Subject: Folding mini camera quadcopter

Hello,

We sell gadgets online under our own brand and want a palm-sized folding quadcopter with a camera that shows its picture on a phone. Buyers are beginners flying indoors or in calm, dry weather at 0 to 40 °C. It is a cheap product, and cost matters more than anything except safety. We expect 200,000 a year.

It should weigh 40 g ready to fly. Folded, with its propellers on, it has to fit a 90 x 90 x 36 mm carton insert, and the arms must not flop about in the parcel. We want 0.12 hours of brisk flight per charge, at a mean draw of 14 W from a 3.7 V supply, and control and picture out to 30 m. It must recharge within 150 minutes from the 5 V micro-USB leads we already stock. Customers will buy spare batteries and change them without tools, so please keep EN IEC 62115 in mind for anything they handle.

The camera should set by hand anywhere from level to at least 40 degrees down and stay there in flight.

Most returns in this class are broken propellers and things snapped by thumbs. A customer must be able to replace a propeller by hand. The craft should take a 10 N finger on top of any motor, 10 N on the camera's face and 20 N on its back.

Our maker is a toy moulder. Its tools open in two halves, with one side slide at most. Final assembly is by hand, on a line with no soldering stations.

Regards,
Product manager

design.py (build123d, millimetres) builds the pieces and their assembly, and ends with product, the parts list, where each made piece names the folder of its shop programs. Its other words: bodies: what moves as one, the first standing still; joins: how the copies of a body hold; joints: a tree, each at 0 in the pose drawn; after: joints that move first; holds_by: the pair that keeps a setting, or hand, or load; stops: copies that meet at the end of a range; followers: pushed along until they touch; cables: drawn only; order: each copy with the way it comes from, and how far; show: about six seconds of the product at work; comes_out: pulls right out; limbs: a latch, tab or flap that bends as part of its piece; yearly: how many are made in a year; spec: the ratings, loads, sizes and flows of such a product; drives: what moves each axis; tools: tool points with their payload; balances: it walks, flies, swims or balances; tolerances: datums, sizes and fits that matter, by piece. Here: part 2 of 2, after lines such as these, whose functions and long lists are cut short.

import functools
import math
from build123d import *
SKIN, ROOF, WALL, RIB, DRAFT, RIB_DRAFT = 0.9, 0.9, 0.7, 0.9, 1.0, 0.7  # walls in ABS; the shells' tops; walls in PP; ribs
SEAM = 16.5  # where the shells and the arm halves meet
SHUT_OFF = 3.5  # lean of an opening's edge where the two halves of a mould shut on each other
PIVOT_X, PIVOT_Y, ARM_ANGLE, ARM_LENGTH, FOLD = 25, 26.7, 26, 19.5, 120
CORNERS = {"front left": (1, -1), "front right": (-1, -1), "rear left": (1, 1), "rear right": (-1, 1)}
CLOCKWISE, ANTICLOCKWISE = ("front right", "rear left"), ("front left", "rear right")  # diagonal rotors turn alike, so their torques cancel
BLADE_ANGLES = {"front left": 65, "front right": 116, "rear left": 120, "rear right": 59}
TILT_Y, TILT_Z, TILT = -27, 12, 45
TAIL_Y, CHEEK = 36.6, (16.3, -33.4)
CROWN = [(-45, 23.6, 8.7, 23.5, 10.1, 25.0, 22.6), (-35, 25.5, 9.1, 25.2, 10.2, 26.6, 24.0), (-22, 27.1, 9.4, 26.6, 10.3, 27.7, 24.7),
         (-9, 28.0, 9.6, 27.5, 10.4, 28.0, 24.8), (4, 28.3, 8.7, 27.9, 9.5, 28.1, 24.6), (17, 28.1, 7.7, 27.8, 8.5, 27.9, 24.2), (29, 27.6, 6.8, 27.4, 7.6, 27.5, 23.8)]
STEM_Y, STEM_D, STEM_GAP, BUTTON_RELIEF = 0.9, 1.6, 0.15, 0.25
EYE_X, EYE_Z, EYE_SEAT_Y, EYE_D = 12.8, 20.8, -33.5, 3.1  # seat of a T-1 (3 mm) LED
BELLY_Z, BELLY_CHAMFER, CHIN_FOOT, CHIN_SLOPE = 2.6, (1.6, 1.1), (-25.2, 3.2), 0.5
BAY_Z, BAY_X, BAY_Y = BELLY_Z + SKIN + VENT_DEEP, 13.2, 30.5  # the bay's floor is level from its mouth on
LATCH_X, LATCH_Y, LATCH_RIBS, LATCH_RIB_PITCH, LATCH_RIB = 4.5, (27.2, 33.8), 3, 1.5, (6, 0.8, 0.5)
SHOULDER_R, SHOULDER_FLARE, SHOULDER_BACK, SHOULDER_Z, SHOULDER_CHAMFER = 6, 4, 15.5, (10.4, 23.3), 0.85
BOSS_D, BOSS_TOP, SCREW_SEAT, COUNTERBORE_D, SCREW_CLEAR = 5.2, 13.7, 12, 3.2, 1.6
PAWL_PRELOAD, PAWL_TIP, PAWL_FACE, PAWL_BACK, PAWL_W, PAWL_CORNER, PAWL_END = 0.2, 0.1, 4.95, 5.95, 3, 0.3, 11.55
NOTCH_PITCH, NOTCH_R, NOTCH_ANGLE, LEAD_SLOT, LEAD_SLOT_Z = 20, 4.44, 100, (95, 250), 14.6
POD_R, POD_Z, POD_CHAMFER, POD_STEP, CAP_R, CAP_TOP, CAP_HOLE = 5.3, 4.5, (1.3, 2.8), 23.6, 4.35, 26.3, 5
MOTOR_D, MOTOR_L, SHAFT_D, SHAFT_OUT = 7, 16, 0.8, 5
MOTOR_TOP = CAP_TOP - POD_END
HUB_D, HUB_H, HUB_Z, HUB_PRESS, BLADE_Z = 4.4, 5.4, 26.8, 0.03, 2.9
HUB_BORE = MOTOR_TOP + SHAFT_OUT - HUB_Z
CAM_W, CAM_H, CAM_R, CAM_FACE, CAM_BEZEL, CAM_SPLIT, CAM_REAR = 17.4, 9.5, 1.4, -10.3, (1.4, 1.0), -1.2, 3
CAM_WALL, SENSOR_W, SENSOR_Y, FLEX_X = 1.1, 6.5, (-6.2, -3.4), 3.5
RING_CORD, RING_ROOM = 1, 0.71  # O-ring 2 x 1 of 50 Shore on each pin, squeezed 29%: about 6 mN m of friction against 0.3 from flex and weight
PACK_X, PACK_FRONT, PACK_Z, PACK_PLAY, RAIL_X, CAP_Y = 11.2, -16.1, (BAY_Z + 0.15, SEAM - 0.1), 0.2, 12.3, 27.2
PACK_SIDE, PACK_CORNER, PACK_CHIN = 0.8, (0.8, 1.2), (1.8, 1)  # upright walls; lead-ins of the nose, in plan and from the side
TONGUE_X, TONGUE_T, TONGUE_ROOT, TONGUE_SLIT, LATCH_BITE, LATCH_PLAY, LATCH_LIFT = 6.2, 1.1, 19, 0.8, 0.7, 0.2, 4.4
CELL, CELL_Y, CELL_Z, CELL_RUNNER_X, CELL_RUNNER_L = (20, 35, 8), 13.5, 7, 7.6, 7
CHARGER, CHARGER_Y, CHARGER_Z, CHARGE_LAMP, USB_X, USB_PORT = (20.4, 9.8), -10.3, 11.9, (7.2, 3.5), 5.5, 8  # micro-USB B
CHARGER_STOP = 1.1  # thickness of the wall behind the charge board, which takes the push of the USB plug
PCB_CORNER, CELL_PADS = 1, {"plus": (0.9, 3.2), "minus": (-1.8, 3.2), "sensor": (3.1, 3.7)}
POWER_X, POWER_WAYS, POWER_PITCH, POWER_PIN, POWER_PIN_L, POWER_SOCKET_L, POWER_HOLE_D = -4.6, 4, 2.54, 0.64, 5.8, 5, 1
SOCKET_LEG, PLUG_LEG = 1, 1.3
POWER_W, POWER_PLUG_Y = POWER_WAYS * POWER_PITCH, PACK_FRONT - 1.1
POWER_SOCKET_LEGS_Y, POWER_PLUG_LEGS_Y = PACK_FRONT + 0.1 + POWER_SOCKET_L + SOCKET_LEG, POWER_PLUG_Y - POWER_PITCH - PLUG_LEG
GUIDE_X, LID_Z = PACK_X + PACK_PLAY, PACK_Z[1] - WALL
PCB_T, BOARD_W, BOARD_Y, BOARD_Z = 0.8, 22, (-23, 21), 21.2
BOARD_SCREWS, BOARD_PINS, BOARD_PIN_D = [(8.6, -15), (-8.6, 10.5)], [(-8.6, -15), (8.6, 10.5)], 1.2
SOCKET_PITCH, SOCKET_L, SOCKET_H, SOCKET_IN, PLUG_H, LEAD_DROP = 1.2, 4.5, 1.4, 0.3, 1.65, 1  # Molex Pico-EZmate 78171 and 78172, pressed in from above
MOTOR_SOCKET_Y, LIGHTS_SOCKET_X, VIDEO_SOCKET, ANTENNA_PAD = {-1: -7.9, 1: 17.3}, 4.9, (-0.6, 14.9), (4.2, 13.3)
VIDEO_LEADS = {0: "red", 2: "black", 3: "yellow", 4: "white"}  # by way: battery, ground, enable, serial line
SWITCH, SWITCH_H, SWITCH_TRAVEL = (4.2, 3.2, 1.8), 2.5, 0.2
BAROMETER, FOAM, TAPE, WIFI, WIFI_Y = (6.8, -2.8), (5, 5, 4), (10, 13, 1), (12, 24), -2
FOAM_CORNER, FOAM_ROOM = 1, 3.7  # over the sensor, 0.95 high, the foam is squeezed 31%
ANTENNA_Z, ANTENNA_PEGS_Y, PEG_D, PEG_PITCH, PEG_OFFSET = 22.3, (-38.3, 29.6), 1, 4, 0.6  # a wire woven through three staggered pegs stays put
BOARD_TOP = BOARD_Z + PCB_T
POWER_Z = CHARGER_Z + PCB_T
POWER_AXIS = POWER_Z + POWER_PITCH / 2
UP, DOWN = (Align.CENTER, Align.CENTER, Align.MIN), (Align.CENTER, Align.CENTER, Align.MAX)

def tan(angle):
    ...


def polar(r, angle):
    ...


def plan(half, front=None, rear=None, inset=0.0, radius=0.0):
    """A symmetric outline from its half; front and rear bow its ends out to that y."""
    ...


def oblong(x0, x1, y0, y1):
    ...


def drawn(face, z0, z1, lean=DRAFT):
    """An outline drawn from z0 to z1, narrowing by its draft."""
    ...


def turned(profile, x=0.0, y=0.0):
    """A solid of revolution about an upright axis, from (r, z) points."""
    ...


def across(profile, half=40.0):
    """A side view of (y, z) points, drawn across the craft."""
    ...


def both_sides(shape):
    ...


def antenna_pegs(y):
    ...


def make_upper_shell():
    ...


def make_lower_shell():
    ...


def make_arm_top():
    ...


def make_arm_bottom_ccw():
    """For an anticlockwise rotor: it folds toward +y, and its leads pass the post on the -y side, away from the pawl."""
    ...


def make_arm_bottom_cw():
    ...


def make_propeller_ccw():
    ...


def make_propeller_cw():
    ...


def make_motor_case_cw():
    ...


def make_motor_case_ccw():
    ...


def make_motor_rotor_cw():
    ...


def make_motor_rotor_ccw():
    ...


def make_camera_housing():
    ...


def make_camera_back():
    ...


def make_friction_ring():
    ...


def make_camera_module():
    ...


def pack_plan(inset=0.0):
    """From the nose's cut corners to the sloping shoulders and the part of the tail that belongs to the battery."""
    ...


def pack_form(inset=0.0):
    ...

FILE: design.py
def pack_ports():
    """Notches in the front wall for the power socket and the micro-USB B socket."""
    return [drawn(oblong(x - w / 2, x + w / 2, PACK_FRONT - 1, PACK_FRONT + 1), POWER_Z - 0.2, 18, -SHUT_OFF) for x, w in ((POWER_X, POWER_W + 0.1), (USB_X, USB_PORT))]


def lid_step():
    """Ahead of the tail the case's rim is lower by the lid, whose edges stand out as rails."""
    return drawn(oblong(-40, 40, -40, CAP_Y + 0.5), LID_Z, 18, -SHUT_OFF)


def catch_pocket(inset=0.0):
    return drawn(oblong(inset - LATCH_X, LATCH_X - inset, LATCH_Y[0] + inset, LATCH_Y[1] - inset), PACK_Z[0] + TONGUE_T, BELLY_Z + inset, 3)


def make_battery_case():
    bottom, end = PACK_Z[0], LATCH_Y[1]
    floor, rear = bottom + WALL, CHARGER_Y + CHARGER[1] / 2 + 0.1
    with BuildPart() as lip:  # fills the notch in the tail's sill, and gives the thumb a hold once the catch is pressed in
        add(drawn(pack_plan(), PACK_Z[1], BELLY_Z))
        start, (wide, high) = end + TONGUE_SLIT, BELLY_CHAMFER
        add(across([(start, floor), (start, BELLY_Z + 0.1), (TAIL_Y - wide + 0.2, BELLY_Z + 0.1), (TAIL_Y, BELLY_Z + high + 0.1), (TAIL_Y, floor)], LATCH_X), mode=Mode.INTERSECT)
    with BuildPart() as case:
        add([pack_form(), lip.part])
        add(pack_form(WALL), mode=Mode.SUBTRACT)
        add(lid_step(), mode=Mode.SUBTRACT)
        add(pack_ports(), mode=Mode.SUBTRACT)
        # Runners under the cell, ledges under the board, and two walls between the warm charger and the cell
        for y in (CELL_Y - 10, CELL_Y + 10):
            add(both_sides(drawn(oblong(CELL_RUNNER_X, CELL_RUNNER_X + PACK_SIDE, y - CELL_RUNNER_L / 2, y + CELL_RUNNER_L / 2), floor, CELL_Z, 0)))
        wall = PACK_X - PACK_SIDE / 2 - 0.1
        for y in (CHARGER_Y - 2.6, CHARGER_Y + 3.2):
            add(both_sides(drawn(oblong(9.4, wall - 0.1, y - WALL / 2, y + WALL / 2), CHARGER_Z, floor, -RIB_DRAFT)))
        for x0, x1 in ((0.1 - wall, -8.6), (USB_X - 1.2, wall - 0.1)):
            add(drawn(oblong(x0, x1, rear, rear + CHARGER_STOP), POWER_Z + 0.5, floor, -RIB_DRAFT))
        # The catch: a tongue in the floor with a ribbed thumb pad, flush with the belly, and a ramped ear on each side
        with BuildSketch(Plane.XY.offset(bottom)):
            add(oblong(-TONGUE_X - TONGUE_SLIT, TONGUE_X + TONGUE_SLIT, TONGUE_ROOT, end + TONGUE_SLIT))
        extrude(amount=WALL, mode=Mode.SUBTRACT)
        ear, top = BAY_Z - LATCH_BITE, bottom + TONGUE_T
        add(across([(TONGUE_ROOT - 3, floor - 0.1), (TONGUE_ROOT - 1, top), (end, top), (end, ear), (end - 0.7, ear), (end - 3, bottom), (TONGUE_ROOT - 3, bottom)], TONGUE_X))
        add(catch_pocket())
        add(catch_pocket(WALL + 0.1), mode=Mode.SUBTRACT)
        with Locations((0, sum(LATCH_Y) / 2, BELLY_Z)):
            with GridLocations(0, LATCH_RIB_PITCH, 1, LATCH_RIBS):
                Box(*LATCH_RIB, align=DOWN)
    return case.part


def make_battery_lid():
    wide, long = PACK_CORNER
    with BuildPart() as lid:
        with BuildSketch(Plane.XY.offset(LID_Z)):
            add(plan([(PACK_X - wide, PACK_FRONT), (RAIL_X, PACK_FRONT + 3 * long), (RAIL_X, CAP_Y + 0.4)]))
            add(pack_plan(PACK_SIDE + 0.05))
            with Locations((CHARGE_LAMP[0], CHARGER_Y + CHARGE_LAMP[1])):  # shows the charging lamp
                Circle(0.5, mode=Mode.SUBTRACT)
        extrude(amount=WALL)
        add(across([(PACK_FRONT - 1, PACK_Z[1] - 0.5), (PACK_FRONT + 2, PACK_Z[1] + 0.25), (PACK_FRONT - 1, PACK_Z[1] + 0.25)]), mode=Mode.SUBTRACT)
        # Lips of the shear joint, fingers that hold the board down, and a bar that holds the power socket
        x, y = PACK_X - PACK_SIDE - 0.03, CHARGER_Y + CHARGER[1] / 2 - 0.4
        add(both_sides(drawn(oblong(x - WALL, x, y - 1, CAP_Y - 1), LID_Z, LID_Z - 0.7, 3)))
        add(both_sides(drawn(oblong(x - 1.2, x - 0.2, y - 1.2, y), LID_Z, POWER_Z, DRAFT)))
        add(drawn(oblong(POWER_X - POWER_W / 2 + 0.3, POWER_X + POWER_W / 2, PACK_FRONT + 0.2, PACK_FRONT + 0.2 + WALL), LID_Z, POWER_Z + POWER_PITCH, 0))
        # Two ribs behind the cell stop the catch before it reaches the pouch
        stop = PACK_Z[0] + TONGUE_T + (LATCH_Y[1] - TONGUE_ROOT - 0.5) * tan(LATCH_LIFT)
        add(both_sides(drawn(oblong(LATCH_X - 0.5 - WALL / 2, LATCH_X - 0.5 + WALL / 2, CELL_Y + CELL[1] / 2 + 0.7, LATCH_Y[1] + 0.8), stop, LID_Z, -RIB_DRAFT)))
    return lid.part


def make_cell():
    with BuildPart() as cell:
        Box(*CELL, align=UP)
        fillet(cell.edges().filter_by(Axis.Y), 1.2)
    return cell.part


def power_ways():
    return [(way - (POWER_WAYS - 1) / 2) * POWER_PITCH for way in range(POWER_WAYS)]


def make_charge_board():
    with BuildPart() as board:
        with BuildSketch():
            RectangleRounded(*CHARGER, PCB_CORNER)
            with Locations(*[(POWER_X + x, POWER_SOCKET_LEGS_Y - CHARGER_Y) for x in power_ways()]):
                Circle(POWER_HOLE_D / 2, mode=Mode.SUBTRACT)
        extrude(amount=PCB_T)
    return board.part


def bent_pin(x, y0, y1, z):
    """A square pin that runs along y from y0 to y1 and turns there toward z."""
    half, way = POWER_PIN / 2, math.copysign(POWER_PIN / 2, y1 - y0)
    turn = math.copysign(half, z)
    return across([(y0, -turn), (y1 + way, -turn), (y1 + way, z), (y1 - way, z), (y1 - way, turn), (y0, turn)], half).translate((x, 0, 0))


def make_power_socket():
    """Mouth at y = 0, the ways on z = 0."""
    with BuildPart() as socket:
        Box(POWER_W, POWER_SOCKET_L, POWER_PITCH, align=(Align.CENTER, Align.MIN, Align.CENTER))
        with BuildSketch(Plane.XZ):
            with GridLocations(POWER_PITCH, 0, POWER_WAYS, 1):
                Rectangle(POWER_PIN + 0.04, POWER_PIN - 0.02)  # the forked contacts pinch the pins
        extrude(amount=0.2 - POWER_SOCKET_L, mode=Mode.SUBTRACT)
        with BuildSketch(Plane.XZ):
            with GridLocations(POWER_PITCH, 0, POWER_WAYS, 1):
                Rectangle(2, 2)
        extrude(amount=-0.8, taper=40, mode=Mode.SUBTRACT)
        add([bent_pin(x, POWER_SOCKET_L, POWER_SOCKET_L + SOCKET_LEG, -POWER_PITCH / 2 - PCB_T - 0.8) for x in power_ways()])
    return socket.part


def make_power_plug():
    """The pins leave the body at y = 0, on z = 0; the long legs rise through the flight board."""
    with BuildPart() as plug:
        add([bent_pin(x, POWER_PIN_L, -POWER_PITCH - PLUG_LEG, BOARD_TOP + 0.6 - POWER_AXIS) for x in power_ways()])
        chamfer(plug.edges().group_by(Axis.Y)[-1], 0.2)
        Box(POWER_W, POWER_PITCH, POWER_PITCH, align=(Align.CENTER, Align.MAX, Align.CENTER))
    return plug.part


# ---------------------------------------------------------------- flight board and small parts


def socket_places():
    """The sockets under the flight board: ways, the middle of the leads' side, and the turn that points it.

    Anticlockwise motors have a three-way plug with its middle empty, so that no arm plugs in at a corner of the other hand.
    The video's plug has five ways, the one beside the battery's empty, so that it can't be swapped with the lights' four."""
    motors = {name: (2 if name in CLOCKWISE else 3, (x * (BOARD_W / 2 - SOCKET_IN), MOTOR_SOCKET_Y[y]), x * 90) for name, (x, y) in CORNERS.items()}
    return {**motors, "lights": (4, (LIGHTS_SOCKET_X, BOARD_Y[0] + SOCKET_IN), 0), "video": (5, VIDEO_SOCKET, 0)}


def ways_x(ways):
    return [(way - (ways - 1) / 2) * SOCKET_PITCH for way in range(ways)]


def make_flight_board():
    with BuildPart() as board:
        with BuildSketch():
            with Locations((0, sum(BOARD_Y) / 2)):
                RectangleRounded(BOARD_W, BOARD_Y[1] - BOARD_Y[0], 1)
            with Locations(*BOARD_SCREWS):
                Circle(SCREW_CLEAR / 2, mode=Mode.SUBTRACT)
            with Locations(*BOARD_PINS):
                Circle(BOARD_PIN_D / 2 + 0.05, mode=Mode.SUBTRACT)
            with Locations(*[(POWER_X + x, POWER_PLUG_LEGS_Y) for x in power_ways()]):
                Circle(POWER_HOLE_D / 2, mode=Mode.SUBTRACT)
        extrude(amount=PCB_T)
    return board.part


def socket(ways):
    """A surface-mounted header that hangs under z = 0; the leads leave it at y = 0."""
    with BuildPart() as header:
        Box((ways - 1) * SOCKET_PITCH + 3, SOCKET_L, SOCKET_H, align=(Align.CENTER, Align.MIN, Align.MAX))
        add(plug(ways, -0.015), mode=Mode.SUBTRACT)
    return header.part


def plug(ways, play=0.0):
    """Its neck keys it in the header."""
    wide = (ways - 1) * SOCKET_PITCH + 2 + 2 * play
    with BuildPart() as housing:
        with BuildSketch(Plane.XY.offset(-0.3)):
            add(oblong(-wide / 2, wide / 2, 1 - play, SOCKET_L - 0.5 + play))
            add(oblong(0.4 - wide / 2, wide / 2 - 0.4, 0, 2))
        extrude(amount=0.3 - PLUG_H)
    return housing.part


def make_motor_socket_cw():
    return socket(2)


def make_motor_plug_cw():
    return plug(2)


def make_motor_socket_ccw():
    return socket(3)


def make_motor_plug_ccw():
    return plug(3)


def make_signal_socket():
    return socket(4)


def make_signal_plug():
    return plug(4)


def make_video_socket():
    return socket(5)


def make_video_plug():
    return plug(5)


def make_switch_body():
    with BuildPart() as body:
        Box(*SWITCH, align=UP)
        with Locations((0, 0, 0.8)):
            Cylinder(1.05, 2, align=UP, mode=Mode.SUBTRACT)
    return body.part


def make_switch_plunger():
    with BuildPart() as plunger:
        with Locations((0, 0, SWITCH_H)):
            Cylinder(1, SWITCH_H - 0.8 - SWITCH_TRAVEL, align=DOWN)
    return plunger.part


def make_wifi_module():
    with BuildPart() as module:
        Box(*WIFI, PCB_T, align=DOWN)
        with Locations((0, 2, -PCB_T)):
            Box(10, 12, 1.2, align=DOWN)
        with Locations((FLEX_X, 1.5 - WIFI[1] / 2, -PCB_T)):
            Box(4.8, 3, 1, align=DOWN)
    return module.part


def make_foam_tape():
    with BuildPart() as tape:
        with BuildSketch():
            RectangleRounded(*TAPE[:2], FOAM_CORNER)
        extrude(amount=TAPE[2])
    return tape.part


def make_barometer_foam():
    with BuildPart() as foam:
        with BuildSketch():
            RectangleRounded(*FOAM[:2], FOAM_CORNER)
        extrude(amount=FOAM[2])
    return foam.part


def make_led():
    with BuildPart() as led:
        Cylinder(1.9, 1, align=UP)
        Cylinder(1.5, 3.7, align=UP)
        with Locations((0, 0, 3.7)):
            Sphere(1.5)
        with GridLocations(2.5, 0, 2, 1):
            Box(0.5, 0.5, 1.5, align=DOWN)  # leads, clipped
    return led.part


def screw(length):
    with BuildPart() as tapping:
        add(turned([(0, -length), (0.15, -length), (0.7, 1.1 - length), (0.7, 0), (1.35, 0), (1.35, 0.65), (0.95, 1.15), (0, 1.15)]))
        with Locations((0, 0, 1.15)):
            Box(1.4, 0.3, 0.6, align=DOWN, mode=Mode.SUBTRACT)
            Box(0.3, 1.4, 0.6, align=DOWN, mode=Mode.SUBTRACT)
    return tapping.part


def make_shell_screw():
    return screw(5)


def make_board_screw():
    return screw(4)


# ---------------------------------------------------------------- places


def arm_place(name):
    x, y = CORNERS[name]
    return Location((x * PIVOT_X, y * PIVOT_Y, 0), (0, 0, 90 - x * (90 - y * ARM_ANGLE)))


def on_arm(name, u, v, z):
    """A point of an arm: u along it from the pivot, v toward the side it folds to."""
    x, y = CORNERS[name]
    return [round(c, 3) for c in (arm_place(name) * Location((u, -x * y * v, z))).position]


def rotor_place(name, z):
    return Location(on_arm(name, ARM_LENGTH, 0, z), (0, 0, BLADE_ANGLES[name]))


def socket_place(name):
    _, (x, y), turn = socket_places()[name]
    return Location((x, y, BOARD_Z), (0, 0, turn))


CAMERA = Location((0, TILT_Y, TILT_Z))
WIFI_Z = BOARD_Z - TAPE[2]

if __name__ == "__main__":
    arm_top, arm_bottom_cw, arm_bottom_ccw = make_arm_top(), make_arm_bottom_cw(), make_arm_bottom_ccw()
    motor_case_cw, motor_case_ccw, motor_rotor_cw, motor_rotor_ccw = make_motor_case_cw(), make_motor_case_ccw(), make_motor_rotor_cw(), make_motor_rotor_ccw()
    propeller_cw, propeller_ccw, led, foam_tape = make_propeller_cw(), make_propeller_ccw(), make_led(), make_foam_tape()
    motor_socket_cw, motor_socket_ccw, motor_plug_cw, motor_plug_ccw = make_motor_socket_cw(), make_motor_socket_ccw(), make_motor_plug_cw(), make_motor_plug_ccw()
    signal_socket, signal_plug, shell_screw, board_screw = make_signal_socket(), make_signal_plug(), make_shell_screw(), make_board_screw()
    upper_shell, lower_shell, flight_board, charge_board = make_upper_shell(), make_lower_shell(), make_flight_board(), make_charge_board()
    camera_housing, camera_back, camera_module, wifi_module = make_camera_housing(), make_camera_back(), make_camera_module(), make_wifi_module()
    battery_case, battery_lid, cell, power_socket, power_plug = make_battery_case(), make_battery_lid(), make_cell(), make_power_socket(), make_power_plug()
    switch_body, switch_plunger, barometer_foam = make_switch_body(), make_switch_plunger(), make_barometer_foam()
    friction_ring, video_socket, video_plug = make_friction_ring(), make_video_socket(), make_video_plug()
    assembly = Compound(children=[
        Location((0, 0, 0)) * lower_shell,  # Lower shell-1
        Location((0, 0, 0)) * upper_shell,  # Upper shell-1
        *[arm_place(name) * arm_top for name in CORNERS],  # Arm top
        *[arm_place(name) * arm_bottom_cw for name in CLOCKWISE],  # Arm bottom CW
        *[arm_place(name) * arm_bottom_ccw for name in ANTICLOCKWISE],  # Arm bottom CCW
        *[rotor_place(name, MOTOR_TOP) * motor_case_cw for name in CLOCKWISE],  # Motor case CW
        *[rotor_place(name, MOTOR_TOP) * motor_case_ccw for name in ANTICLOCKWISE],  # Motor case CCW
        *[rotor_place(name, MOTOR_TOP) * motor_rotor_cw for name in CLOCKWISE],  # Motor rotor CW
        *[rotor_place(name, MOTOR_TOP) * motor_rotor_ccw for name in ANTICLOCKWISE],  # Motor rotor CCW
        *[rotor_place(name, HUB_Z) * propeller_cw for name in CLOCKWISE],  # Propeller CW
        *[rotor_place(name, HUB_Z) * propeller_ccw for name in ANTICLOCKWISE],  # Propeller CCW
        *[Location(on_arm(name, 0, 0, SCREW_SEAT), (180, 0, 0)) * shell_screw for name in CORNERS],  # Shell screw
        CAMERA * camera_housing,  # Camera housing-1
        CAMERA * camera_back,  # Camera back-1
        CAMERA * camera_module,  # Camera module-1
        *[CAMERA * Location((side * (CAM_W + RING_ROOM) / 2, 0, 0), (0, 90, 0)) * friction_ring for side in (1, -1)],  # Friction ring
        *[Location((side * EYE_X, EYE_SEAT_Y + 1, EYE_Z), (90, 0, 90)) * led for side in (1, -1)],  # Eye LED
        Location((0, 0, BOARD_Z)) * flight_board,  # Flight board-1
        *[Location((x, y, BOARD_Z), (180, 0, 0)) * board_screw for x, y in BOARD_SCREWS],  # Board screw
        *[socket_place(name) * motor_socket_cw for name in CLOCKWISE],  # Motor socket CW
        *[socket_place(name) * motor_socket_ccw for name in ANTICLOCKWISE],  # Motor socket CCW
        *[socket_place(name) * motor_plug_cw for name in CLOCKWISE],  # Motor plug CW
        *[socket_place(name) * motor_plug_ccw for name in ANTICLOCKWISE],  # Motor plug CCW
        socket_place("lights") * signal_socket,  # Signal socket-1
        socket_place("lights") * signal_plug,  # Signal plug-1
        socket_place("video") * video_socket,  # Video socket-1
        socket_place("video") * video_plug,  # Video plug-1
        Location((0, STEM_Y, BOARD_TOP)) * switch_body,  # Switch body-1
        Location((0, STEM_Y, BOARD_TOP)) * switch_plunger,  # Switch plunger-1
        Location((*BAROMETER, BOARD_TOP)) * barometer_foam,  # Barometer foam-1
        Location((0, WIFI_Y - (WIFI[1] - TAPE[1]) / 2 + 1, WIFI_Z)) * foam_tape,  # Foam tape-1
        Location((0, WIFI_Y, WIFI_Z)) * wifi_module,  # WiFi module-1
        Location((POWER_X, POWER_PLUG_Y, POWER_AXIS)) * power_plug,  # Power plug-1
        Location((0, 0, 0)) * battery_case,  # Battery case-1
        Location((0, 0, 0)) * battery_lid,  # Battery lid-1
        Location((0, CELL_Y, CELL_Z)) * cell,  # Cell-1
        Location((0, CELL_Y, CELL_Z + CELL[2])) * foam_tape,  # Foam tape-2

        Location((0, CHARGER_Y, CHARGER_Z)) * charge_board,  # Charge board-1
        Location((POWER_X, PACK_FRONT + 0.1, POWER_AXIS)) * power_socket,  # Power socket-1
    ])


# ---------------------------------------------------------------- cables

LEAD_D, POWER_D = 0.6, 1  # 30 AWG and 24 AWG


def cable(d, colour, route):
    """A cable through (body, point) pairs, headed at each point along its neighbours."""
    points = [Vector(*point) for _, point in route]
    legs = [(b - a).normalized() for a, b in zip(points, points[1:])]
    ways = [legs[0], *[(a + b).normalized() for a, b in zip(legs, legs[1:])], legs[-1]]
    through = [[body, [round(c, 2) for c in point], [round(c, 3) for c in way]] for (body, _), point, way in zip(route, points, ways)]
    return {"d": d, "finish": colour + " plastic", "through": through}


def on(body, *points):
    return [(body, point) for point in points]


def into_plug(name, way, run=0.6):
    """The last, straight stretch of a lead into one way of a plug."""
    x = ways_x(socket_places()[name][0])[way]
    return on("frame", *[tuple((socket_place(name) * Location((x, -out, -LEAD_DROP))).position) for out in (run, 0)])


def motor_lead(name, way):
    """From the brush cap up beside the can, through the beam, round the root's sleeve and out of its slot to the board; way 0 is plus, -1 minus.

    Folding winds 6 mm of it on the sleeve; the loop, which a keeper wall shuts off from the battery's bay, has 8 mm to give."""
    (x, y), base, end = CORNERS[name], MOTOR_TOP - MOTOR_L, into_plug(name, way)
    row = abs(end[0][1][1])
    side = math.copysign(LEAD_D / 2 + 0.05, abs(MOTOR_SOCKET_Y[y]) - row)
    pod = [(0, base), (0, base - 0.4), (-0.6, base - 1.8), (-2, base - 2.4), (-3.4, base - 1.8), (-4, base - 0.4), (-4, 11.5), (-4, 13.7), (-4.65, 15.25), (-6.2, 15.9), (-8, 15.8)]
    level = LEAD_SLOT_Z + 0.9 + side
    root = [(9, 0.7 * side - 0.1, level - 0.3 * side), (6.5, -0.4, level), (4, -1.1, level), *[(*polar(2.98, angle), level) for angle in (-45, -70, -95)], (-2, -2.85, level)]
    arm = [on_arm(name, ARM_LENGTH + u, side, z) for u, z in pod] + [on_arm(name, *point) for point in root]
    loop = [(15.4 + side / 2, 25.6, 16.3 + side), (14 + side, 26.3, 18.1), (13.5 + side, 27, 20.5), (13.4 + side, 26.1, 22.6), (13.5 + side, 24, 23)]
    if y < 0:
        loop += [(13.9 + side, 21.8, 21.5), (14.4 + side, 19.5, 18.6), (14.6 + side, 16.8, 17.4), (14.3 + side, 14, 18.3)]
    plug_x, r = abs(end[0][1][0]), 2.4 + side
    loop += [(plug_x + r, row + r, 20.2 + 0.6 * y), (plug_x + 0.7 * r, row + 0.3 * r, 20.2)]
    body = [on_arm(name, u, -2.85, level) for u in (-4.2, -6.8)] + [(x * u, y * v, z) for u, v, z in loop]
    colours = ("red", "blue") if name in CLOCKWISE else ("white", "black")
    return cable(LEAD_D, colours[way], on(name + " arm", *arm) + on("frame", *body) + end)


def eye_lead(side, leg):
    z, end = EYE_Z + 2.5 * leg - 1.25, into_plug("lights", 2 + leg if side > 0 else 1 - leg)
    (x, y, level), tip, r = end[0][1], EYE_SEAT_Y + 2.5, 2
    bends = [(EYE_X, tip), (EYE_X - 0.1, tip + 0.7), (EYE_X - 0.3 * r, tip + 0.7 * r), (EYE_X - r, tip + r), (side * x + r, tip + r), (side * x + 0.3 * r, tip + 1.3 * r), (side * x, tip + 2 * r)]
    route = [(side * u, v, z) for u, v in bends] + [(x, y - 1, level)]
    return cable(LEAD_D, ("black", "red")[leg], on("frame", *route) + end)


def video_lead(way):
    """Lies free for 13 mm between module and flight board, so that its plug lifts out with the module in place."""
    end = into_plug("video", way)
    x, edge, level = end[0][1][0], WIFI_Y + WIFI[1] / 2, (WIFI_Z + BOARD_Z) / 2
    route = [(x, edge - 8, WIFI_Z), (x, edge - 6.8, level - 0.1), (x, edge - 4, level), (x, edge, level)]
    return cable(LEAD_D, VIDEO_LEADS[way], on("frame", *route) + end)


def cell_lead(pad, d, colour):
    x, y = CELL_PADS[pad][0], CHARGER_Y + CELL_PADS[pad][1]
    front = CELL_Y - CELL[1] / 2
    r = front - y
    return cable(d, colour, on("battery", *[(x, front + u, CHARGER_Z + z) for u, z in (polar(r, angle) for angle in range(270, 179, -15))]))


def woven(y):
    """A wire's way between three pegs, toward -x."""
    return [(x, peg_y + math.copysign((PEG_D + LEAD_D) / 2 + 0.05, y - peg_y), ANTENNA_Z) for x, peg_y in reversed(antenna_pegs(y))]


CAMERA_FLEX = on("camera", (FLEX_X - 1, TILT_Y + SENSOR_Y[1], TILT_Z + 1), (FLEX_X, TILT_Y + CAM_REAR - 0.5, TILT_Z + 1)) + on(
    "frame", *[(FLEX_X, y, z) for y, z in ((-23, 12.6), (-21.6, 13.2), (-21.3, 15), (-21.5, 16.9), (-20.3, 18.4), (-17.5, 18.9))], (FLEX_X, WIFI_Y - WIFI[1] / 2, WIFI_Z - PCB_T - 0.5))
RADIO_ANTENNA = on("frame", (*ANTENNA_PAD, BOARD_TOP), (4.2, 13.4, 22.7), (4.4, 14.1, 23.9), (4.9, 15.8, 24.5), (6, 19, 24), (7.8, 23.5, 22.8), (8.2, 27, ANTENNA_Z), (6.9, 28.9, ANTENNA_Z),
                   *woven(ANTENNA_PEGS_Y[1]), (-6, ANTENNA_PEGS_Y[1], ANTENNA_Z))
WIFI_ANTENNA = on("frame", (0.6, -11.5, WIFI_Z - PCB_T), (0.6, -12.7, 18.9), (0.6, -15, 18.6), (0.6, -20, 18.6), (0.8, -27, 18.5), (2.8, -30.4, 18.7), (7.2, -32, 20), (9.3, -34, 21.3), (9.3, -36.5, 22), (7.2, -38.3, ANTENNA_Z),
                  *woven(ANTENNA_PEGS_Y[0]), (-7, ANTENNA_PEGS_Y[0], ANTENNA_Z))

# ---------------------------------------------------------------- product

GREY, NUMBERS = "#8b8f92 plastic", {name: number for number, name in enumerate(CORNERS, 1)}
HANDS = {name: f"{hand}-{n}" for hand, names in (("CW", CLOCKWISE), ("CCW", ANTICLOCKWISE)) for n, name in enumerate(names, 1)}
MOTORS = {hand: f"coreless motor 716 {hand}, 3.7 V 4.5 W, 12000 rpm/V, 1 ohm, 0.8 shaft, 30 AWG leads {leads}" for hand, leads in (("CW", "red and blue"), ("CCW", "white and black"))}
SWITCH_NAME, UPRIGHT, BELOW = "tact switch PTS810 4.2 x 3.2 x 2.5, 1.6 N, 16 V 50 mA", [0, 0, 1], [0, 0, -1]
PAWL_SWING, STOW_ANGLE = 3.4, 40


def made(name, material="ABS", finish=GREY):
    return {name: {"folder": name.lower().replace(" ", "_"), "material": material, "finish": finish}}


def bought(name, sold_as, finish, material, grams):
    return {name: {"bought": sold_as, "finish": finish, "material": material, "grams": grams}}


def connector(socket_name, plug_name, ways):
    return {**bought(socket_name, f"Pico-EZmate header 78171-000{ways}, {ways} ways, 1.2 pitch, 2.5 A", "white plastic", "PA6", round(0.01 * ways, 3)),
            **bought(plug_name, f"Pico-EZmate plug 78172-000{ways}, {ways} ways, keyed, 2.5 A on 30 AWG", "black plastic", "PA6", round(0.006 * ways, 3))}


def handed(piece, name):
    """The copy of a clockwise or anticlockwise piece at a corner."""
    return f"{piece} {HANDS[name]}"


def pawl_limb(name):
    middle = on_arm(name, -(PAWL_FACE + PAWL_BACK) / 2, 0, SHOULDER_Z[1] - ROOF - 0.6)
    half = PAWL_W / 2 + 0.4
    box = [[middle[0] - half, middle[1] - half, PAWL_END - 0.1], [middle[0] + half, middle[1] + half, middle[2]]]
    run = Vector(*on_arm(name, 1, 0, 0)) - Vector(*on_arm(name, 0, 0, 0))
    return {"name": name + " pawl", "of": "Upper shell-1", "box": box, "at": middle, "axis": [-run.Y, run.X, 0], "range": [0, PAWL_SWING]}


def arm_steps(name):
    return {"group": name + " arm", "steps": [{"put": [handed("Arm bottom", name)]}, {"put": [handed("Motor case", name), handed("Motor rotor", name)], "from": UPRIGHT, "travel": 15},
                                              {"put": [f"Arm top-{NUMBERS[name]}"], "from": UPRIGHT, "travel": 16}]}


def stowed(fold):
    """All arms folded so far, with the blades of each side kept parallel."""
    move = {}
    for name, (x, y) in CORNERS.items():
        turn = 90 - x * STOW_ANGLE - BLADE_ANGLES[name] + x * y * fold
        move |= {name + " fold": fold, name + " spin": -turn if name in CLOCKWISE else turn}
    return move


SOCKETS = {**{name: handed("Motor socket", name) for name in CORNERS}, "lights": "Signal socket-1", "video": "Video socket-1"}
PLUGS = {name: copy.replace("socket", "plug") for name, copy in SOCKETS.items()}

product = {
    "name": "Folding mini camera quadcopter",
    "yearly": 200000,
    "balances": True,
    "pieces": {
        **made("Upper shell"), **made("Lower shell"), **made("Arm top", "PP"), **made("Arm bottom CW", "PP"), **made("Arm bottom CCW", "PP"),
        **made("Propeller CW", "PP", "#2a2a2a plastic"), **made("Propeller CCW", "PP", "#2a2a2a plastic"),
        **made("Camera housing"), **made("Camera back"), **made("Battery case", "PP"), **made("Battery lid", "PP"),
        **made("Flight board", "FR4", "green plastic"), **made("Charge board", "FR4", "green plastic"),
        **made("Foam tape", "foam", "black foam"), **made("Barometer foam", "foam", "black foam"),
        **bought("Motor case CW", MOTORS["CW"], "nickel", "steel", 2.2), **bought("Motor rotor CW", MOTORS["CW"], "copper", "copper", 0.5),
        **bought("Motor case CCW", MOTORS["CCW"], "nickel", "steel", 2.2), **bought("Motor rotor CCW", MOTORS["CCW"], "copper", "copper", 0.5),
        **bought("Camera module", "camera module 720p with lens and flex, 2.8 V", "black plastic", "plastic", 0.3),
        **bought("WiFi module", "Wi-Fi video module 2.4 GHz, 3.7 V 0.8 W, with leads and coax-fed antenna", "blue plastic", "FR4", 1.2),
        **bought("Cell", "lithium polymer pouch cell 802035, 3.7 V 500 mAh 20C, with leads and 10k NTC thermistor", "aluminium", "lithium polymer", 10),
        **bought("Power plug", "right-angle pin header 1 x 4, 2.54 pitch, long tails, gold, 4.7 A a pin", "black plastic", "PA6", 0.3),
        **bought("Power socket", "right-angle low socket strip 1 x 4, 2.54 pitch, gold, 4.7 A a way", "black plastic", "PA6", 0.2),
        **connector("Motor socket CW", "Motor plug CW", 2), **connector("Motor socket CCW", "Motor plug CCW", 3),
        **connector("Signal socket", "Signal plug", 4), **connector("Video socket", "Video plug", 5),
        **bought("Switch body", SWITCH_NAME, "stainless steel", "PA6", 0.05), **bought("Switch plunger", SWITCH_NAME, "black plastic", "PA6", 0.01),
        **bought("Eye LED", "white LED T-1 3 mm, 3 V 20 mA", "white plastic", "epoxy", 0.07),
        "Shell screw": {"bought": "TAPPING 1.4x5", "finish": "blackened steel"}, "Board screw": {"bought": "TAPPING 1.4x4"},
        "Friction ring": {"bought": "ORING 2x1", "finish": "black rubber"},
    },
    # The bores that grip the motors' shafts and cans stay tight at their upper limits
    "tolerances": {
        **{f"Propeller {hand}": {"features": [{"at": [0, 0, HUB_BORE / 2], "size": [-0.05, 0.01]}]} for hand in MOTORS},
        "Arm top": {"features": [{"at": [ARM_LENGTH, 0, (POD_STEP + MOTOR_TOP) / 2], "size": [-0.06, 0.03]}]},
    },
    "bodies": {
        "frame": ["Lower shell-1"],
        **{name + " arm": [f"Arm top-{n}", handed("Arm bottom", name), handed("Motor case", name)] for name, n in NUMBERS.items()},
        **{name + " rotor": [handed("Motor rotor", name), handed("Propeller", name)] for name in CORNERS},
        "camera": ["Camera housing-1", "Camera back-1", "Camera module-1", "Friction ring-1", "Friction ring-2"],
        "battery": ["Battery case-1", "Battery lid-1", "Cell-1", "Foam tape-2", "Charge board-1", "Power socket-1"],
        "plunger": ["Switch plunger-1"],
    },
    "joins": [
        *[[f"Arm top-{n}", handed("Arm bottom", name), "snap"] for name, n in NUMBERS.items()],
        *[[handed("Motor case", name), f"Arm top-{n}", "press"] for name, n in NUMBERS.items()],
        *[[handed("Propeller", name), handed("Motor rotor", name), "press"] for name in CORNERS],
        *[[SOCKETS[name], "Flight board-1", "solder"] for name in SOCKETS],
        *[[PLUGS[name], SOCKETS[name], "press"] for name in SOCKETS],  # held by their contacts and a friction latch
        ["Switch body-1", "Flight board-1", "solder"], ["Power plug-1", "Flight board-1", "solder"],
        ["Foam tape-1", "Flight board-1", "glue"], ["WiFi module-1", "Foam tape-1", "glue"],
        ["Barometer foam-1", "Flight board-1", "glue"],  # round its rim only, clear of the sensor's port
        ["Eye LED-1", "Upper shell-1", "glue"], ["Eye LED-2", "Upper shell-1", "glue"],
        ["Camera back-1", "Camera housing-1", "glue"], ["Camera module-1", "Camera housing-1", "glue"],
        ["Foam tape-2", "Cell-1", "glue"], ["Power socket-1", "Charge board-1", "solder"],
        ["Battery lid-1", "Battery case-1", "weld"],  # ultrasonic; the rim is drawn as welded, without its 0.3 energy director
    ],
    "joints": [
        *[{"name": name + " fold", "type": "hinge", "on": "frame", "moves": name + " arm", "at": on_arm(name, 0, 0, SEAM), "axis": [0, 0, -x * y], "range": [0, FOLD],
           "holds_by": [name + " pawl", handed("Arm bottom", name)]} for name, (x, y) in CORNERS.items()],
        *[{"name": name + " spin", "type": "hinge", "on": name + " arm", "moves": name + " rotor", "at": on_arm(name, ARM_LENGTH, 0, MOTOR_TOP),
           "axis": [0, 0, -1 if name in CLOCKWISE else 1]} for name in CORNERS],
        {"name": "camera tilt", "type": "hinge", "on": "frame", "moves": "camera", "at": [0, TILT_Y, TILT_Z], "axis": [1, 0, 0], "range": [0, TILT], "holds_by": ["Friction ring-1", "Lower shell-1"]},
        {"name": "battery", "type": "slide", "on": "frame", "moves": "battery", "at": [0, 0, 10], "axis": [0, 1, 0], "range": [0, 55], "comes_out": True,
         "after": {"catch": LATCH_LIFT}, "holds_by": ["catch", "Lower shell-1"]},
        # The round button bends 3 degrees on its neck, takes up the gap under its stem and pushes the plunger; only the plunger is listed
        {"name": "switch", "type": "slide", "on": "frame", "moves": "plunger", "at": [0, STEM_Y, BOARD_TOP + SWITCH_H], "axis": [0, 0, -1], "range": [0, SWITCH_TRAVEL]},
    ],
    "limbs": [
        *[pawl_limb(name) for name in CORNERS],
        {"name": "catch", "of": "Battery case-1", "box": [[-TONGUE_X - 0.3, TONGUE_ROOT + 0.5, 1.5], [TONGUE_X + 0.3, LATCH_Y[1] + 0.3, PACK_Z[0] + TONGUE_T + 0.3]],
         "at": [0, TONGUE_ROOT + 0.5, PACK_Z[0] + TONGUE_T / 2], "axis": [1, 0, 0], "range": [0, LATCH_LIFT]},
    ],
    "followers": [
        *[{"joint": name + " pawl", "between": [name + " pawl", handed("Arm bottom", name)], "toward": -1} for name in CORNERS],
    ],
    "stops": [
        *[{"joint": name + " fold", "at": end, "between": [f"Arm top-{n}", "Upper shell-1"]} for name, n in NUMBERS.items() for end in (0, FOLD)],
        {"joint": "camera tilt", "at": 0, "between": ["Camera housing-1", "Upper shell-1"]},
        {"joint": "camera tilt", "at": TILT, "between": ["Camera housing-1", "Lower shell-1"]},
        {"joint": "battery", "at": 0, "between": ["Battery case-1", "Lower shell-1"]},
        {"joint": "catch", "at": LATCH_LIFT, "between": ["catch", "Battery lid-1"]},
    ],
    # Direct drive, 1.14 ohm with leads, switch and shunt. Hover: 11.5 g of thrust for 0.52 mN m at 21,500 rpm and 0.73 A, of which 0.7 W heats the motor.
    # Full power at 3.7 V: 19.6 g for 0.87 mN m at 28,000 rpm and 1.2 A; 16 g when all four load the cell.
    "drives": [{"joint": name + " spin", "by": [handed("Motor case", name), handed("Motor rotor", name)], "rated": 0.0007, "peak": 0.001, "speed": 168000, "brake": False} for name in CORNERS],
    "tools": [{"on": "Camera housing-1", "at": [0, TILT_Y + CAM_FACE, TILT_Z], "payload_kg": 0}],
    # VBAT, 3.7 V, 5.7 A at most: cell (10 A), two 24 AWG leads, protection on the charge board (opens at 7 to 9.4 A), socket and plug with two ways a pole (9.4 A), flight board.
    # VBUS, 5 V, 0.3 A: micro-USB socket on the charge board, to the charger chip, which reads the cell's thermistor by a third lead and stops at 45 C.
    # +2V8, 0.1 A: regulator U5 on the flight board, latched on by the button SW1; feeds controller, motion sensor, barometer and radio.
    # Motors, 1.35 A each at most, on plugs and leads for 2.5 A: VBAT and the low-side MOSFETs Q1 to Q4 with flyback diodes, sockets J1 to J4, two leads through each arm.
    # The controller reads each motor's current on the shunts R16 to R19, and cuts all four when one takes over 2 A for 0.1 s; a blocked one would take 3.2 A.
    # Eye lights, 2 x 10 mA: VBAT, resistors and MOSFET Q5 with its gate's pull-down R20, four-way socket J5, two leads each.
    # Wi-Fi module, 0.2 A: VBAT, ground, enable and serial line by the five-way socket J6; it feeds the camera through the flex.
    # The controller reads VBAT through R14 and R15, and lands before the cell is flat. The button's contact carries 0.1 mA.
    # The two antennas end free in a quarter wave, clear of the boards: the radio's in the tail, the video's in the nose. The camera's flex is flat, 4 wide, and drawn by its thickness
    # Stop: the button tells the controller to drop the +2V8 latch, and the gates' pull-downs cut all four motors. No brakes or encoders.
    "cables": [
        *[motor_lead(name, way) for name in CORNERS for way in (0, -1)],
        *[eye_lead(side, leg) for side in (1, -1) for leg in (0, 1)],
        *[video_lead(way) for way in VIDEO_LEADS],
        cell_lead("plus", POWER_D, "red"), cell_lead("minus", POWER_D, "black"), cell_lead("sensor", LEAD_D, "yellow"),
        cable(0.3, "orange", CAMERA_FLEX), cable(LEAD_D, "white", RADIO_ANTENNA), cable(LEAD_D, "grey", WIFI_ANTENNA),
    ],
    "order": [
        {"group": "board", "steps": [
            {"put": ["Flight board-1"]},
            {"put": ["Switch body-1", "Switch plunger-1"], "from": UPRIGHT, "travel": 5},
            {"put": list(SOCKETS.values()), "from": BELOW, "travel": 5},
            {"put": ["Power plug-1"], "from": BELOW, "travel": 10},
            {"put": ["Barometer foam-1"], "from": UPRIGHT, "travel": 5},
        ]},
        *[arm_steps(name) for name in CORNERS],
        {"group": "camera", "steps": [
            {"put": ["Camera housing-1"]},
            {"put": ["Camera module-1"], "from": [0, 1, 0], "travel": 10},
            {"put": ["Camera back-1"], "from": [0, 1, 0], "travel": 5},
            *[{"put": [f"Friction ring-{n}"], "from": [side, 0, 0], "travel": 4} for n, side in ((1, 1), (2, -1))],
        ]},
        {"group": "charger", "steps": [{"put": ["Charge board-1"]}, {"put": ["Power socket-1"], "from": UPRIGHT, "travel": 4}]},
        {"group": "pack", "steps": [
            {"put": ["Battery case-1"]},
            {"put": ["Cell-1"], "from": UPRIGHT, "travel": 12},
            {"put": ["@charger"], "from": UPRIGHT, "travel": 8},
            {"put": ["Foam tape-2"], "from": UPRIGHT, "travel": 5},
            {"put": ["Battery lid-1"], "from": UPRIGHT, "travel": 12},
        ]},
        # All that has a lead goes into the upper shell, which lies on its back; the lower shell carries none, and lifts right off for service
        {"put": ["Upper shell-1"]},
        {"put": ["Eye LED-1", "Eye LED-2"], "path": [[0, 4.6, 0], [0, 0, -12]]},
        {"put": ["@board"], "from": BELOW, "travel": 16},
        {"put": ["Board screw-1", "Board screw-2"], "from": BELOW, "travel": 15},
        *[{"put": [f"@{name} arm"], "from": BELOW, "travel": 24} for name in CORNERS],
        {"put": [PLUGS[name] for name in (*CORNERS, "lights")], "from": BELOW, "travel": 22},
        {"put": ["Foam tape-1"], "from": BELOW, "travel": 22},
        {"put": ["WiFi module-1", PLUGS["video"]], "path": [[0, 0, -2.5], [0, 3.5, 0], [0, 0, -20]]},
        {"put": ["@camera"], "from": BELOW, "travel": 18},  # its flex then goes into the module's clamp
        {"put": ["Lower shell-1"], "from": BELOW, "travel": 20},
        {"put": [f"Shell screw-{n}" for n in NUMBERS.values()], "from": BELOW, "travel": 10},
        {"put": [handed("Propeller", name) for name in CORNERS], "from": UPRIGHT, "travel": 6},
        {"put": ["@pack"], "from": [0, 1, 0], "travel": 55},
    ],
    "show": [
        {"move": stowed(0), "seconds": 0.4},
        {"move": stowed(FOLD), "seconds": 1.2},
        {"move": stowed(0), "seconds": 1.2},
        {"light": True, "seconds": 0.3},
        {"move": {**{name + " spin": 1800 for name in CORNERS}, "camera tilt": TILT}, "seconds": 1.8, "steady": True},
        {"move": {**{name + " spin": 3600 for name in CORNERS}, "camera tilt": 0}, "seconds": 1.8, "steady": True},
    ],
    "spec": {"grams": 40, "volts": 3.7, "watts": 14, "run_hours": 0.12, "loads": [  # a finger on a pod, the camera and the back
        {"on": "Arm top-1", "newtons": 10, "way": [0, 0, -1], "at": on_arm("front left", ARM_LENGTH, 0, CAP_TOP)},
        {"on": "Camera housing-1", "newtons": 10, "way": [0, 1, 0], "at": [5, TILT_Y + CAM_FACE, TILT_Z]},
        {"on": "Upper shell-1", "newtons": 20, "way": [0, 0, -1], "at": [0, -9, CROWN[3][1]]},
    ]},
}
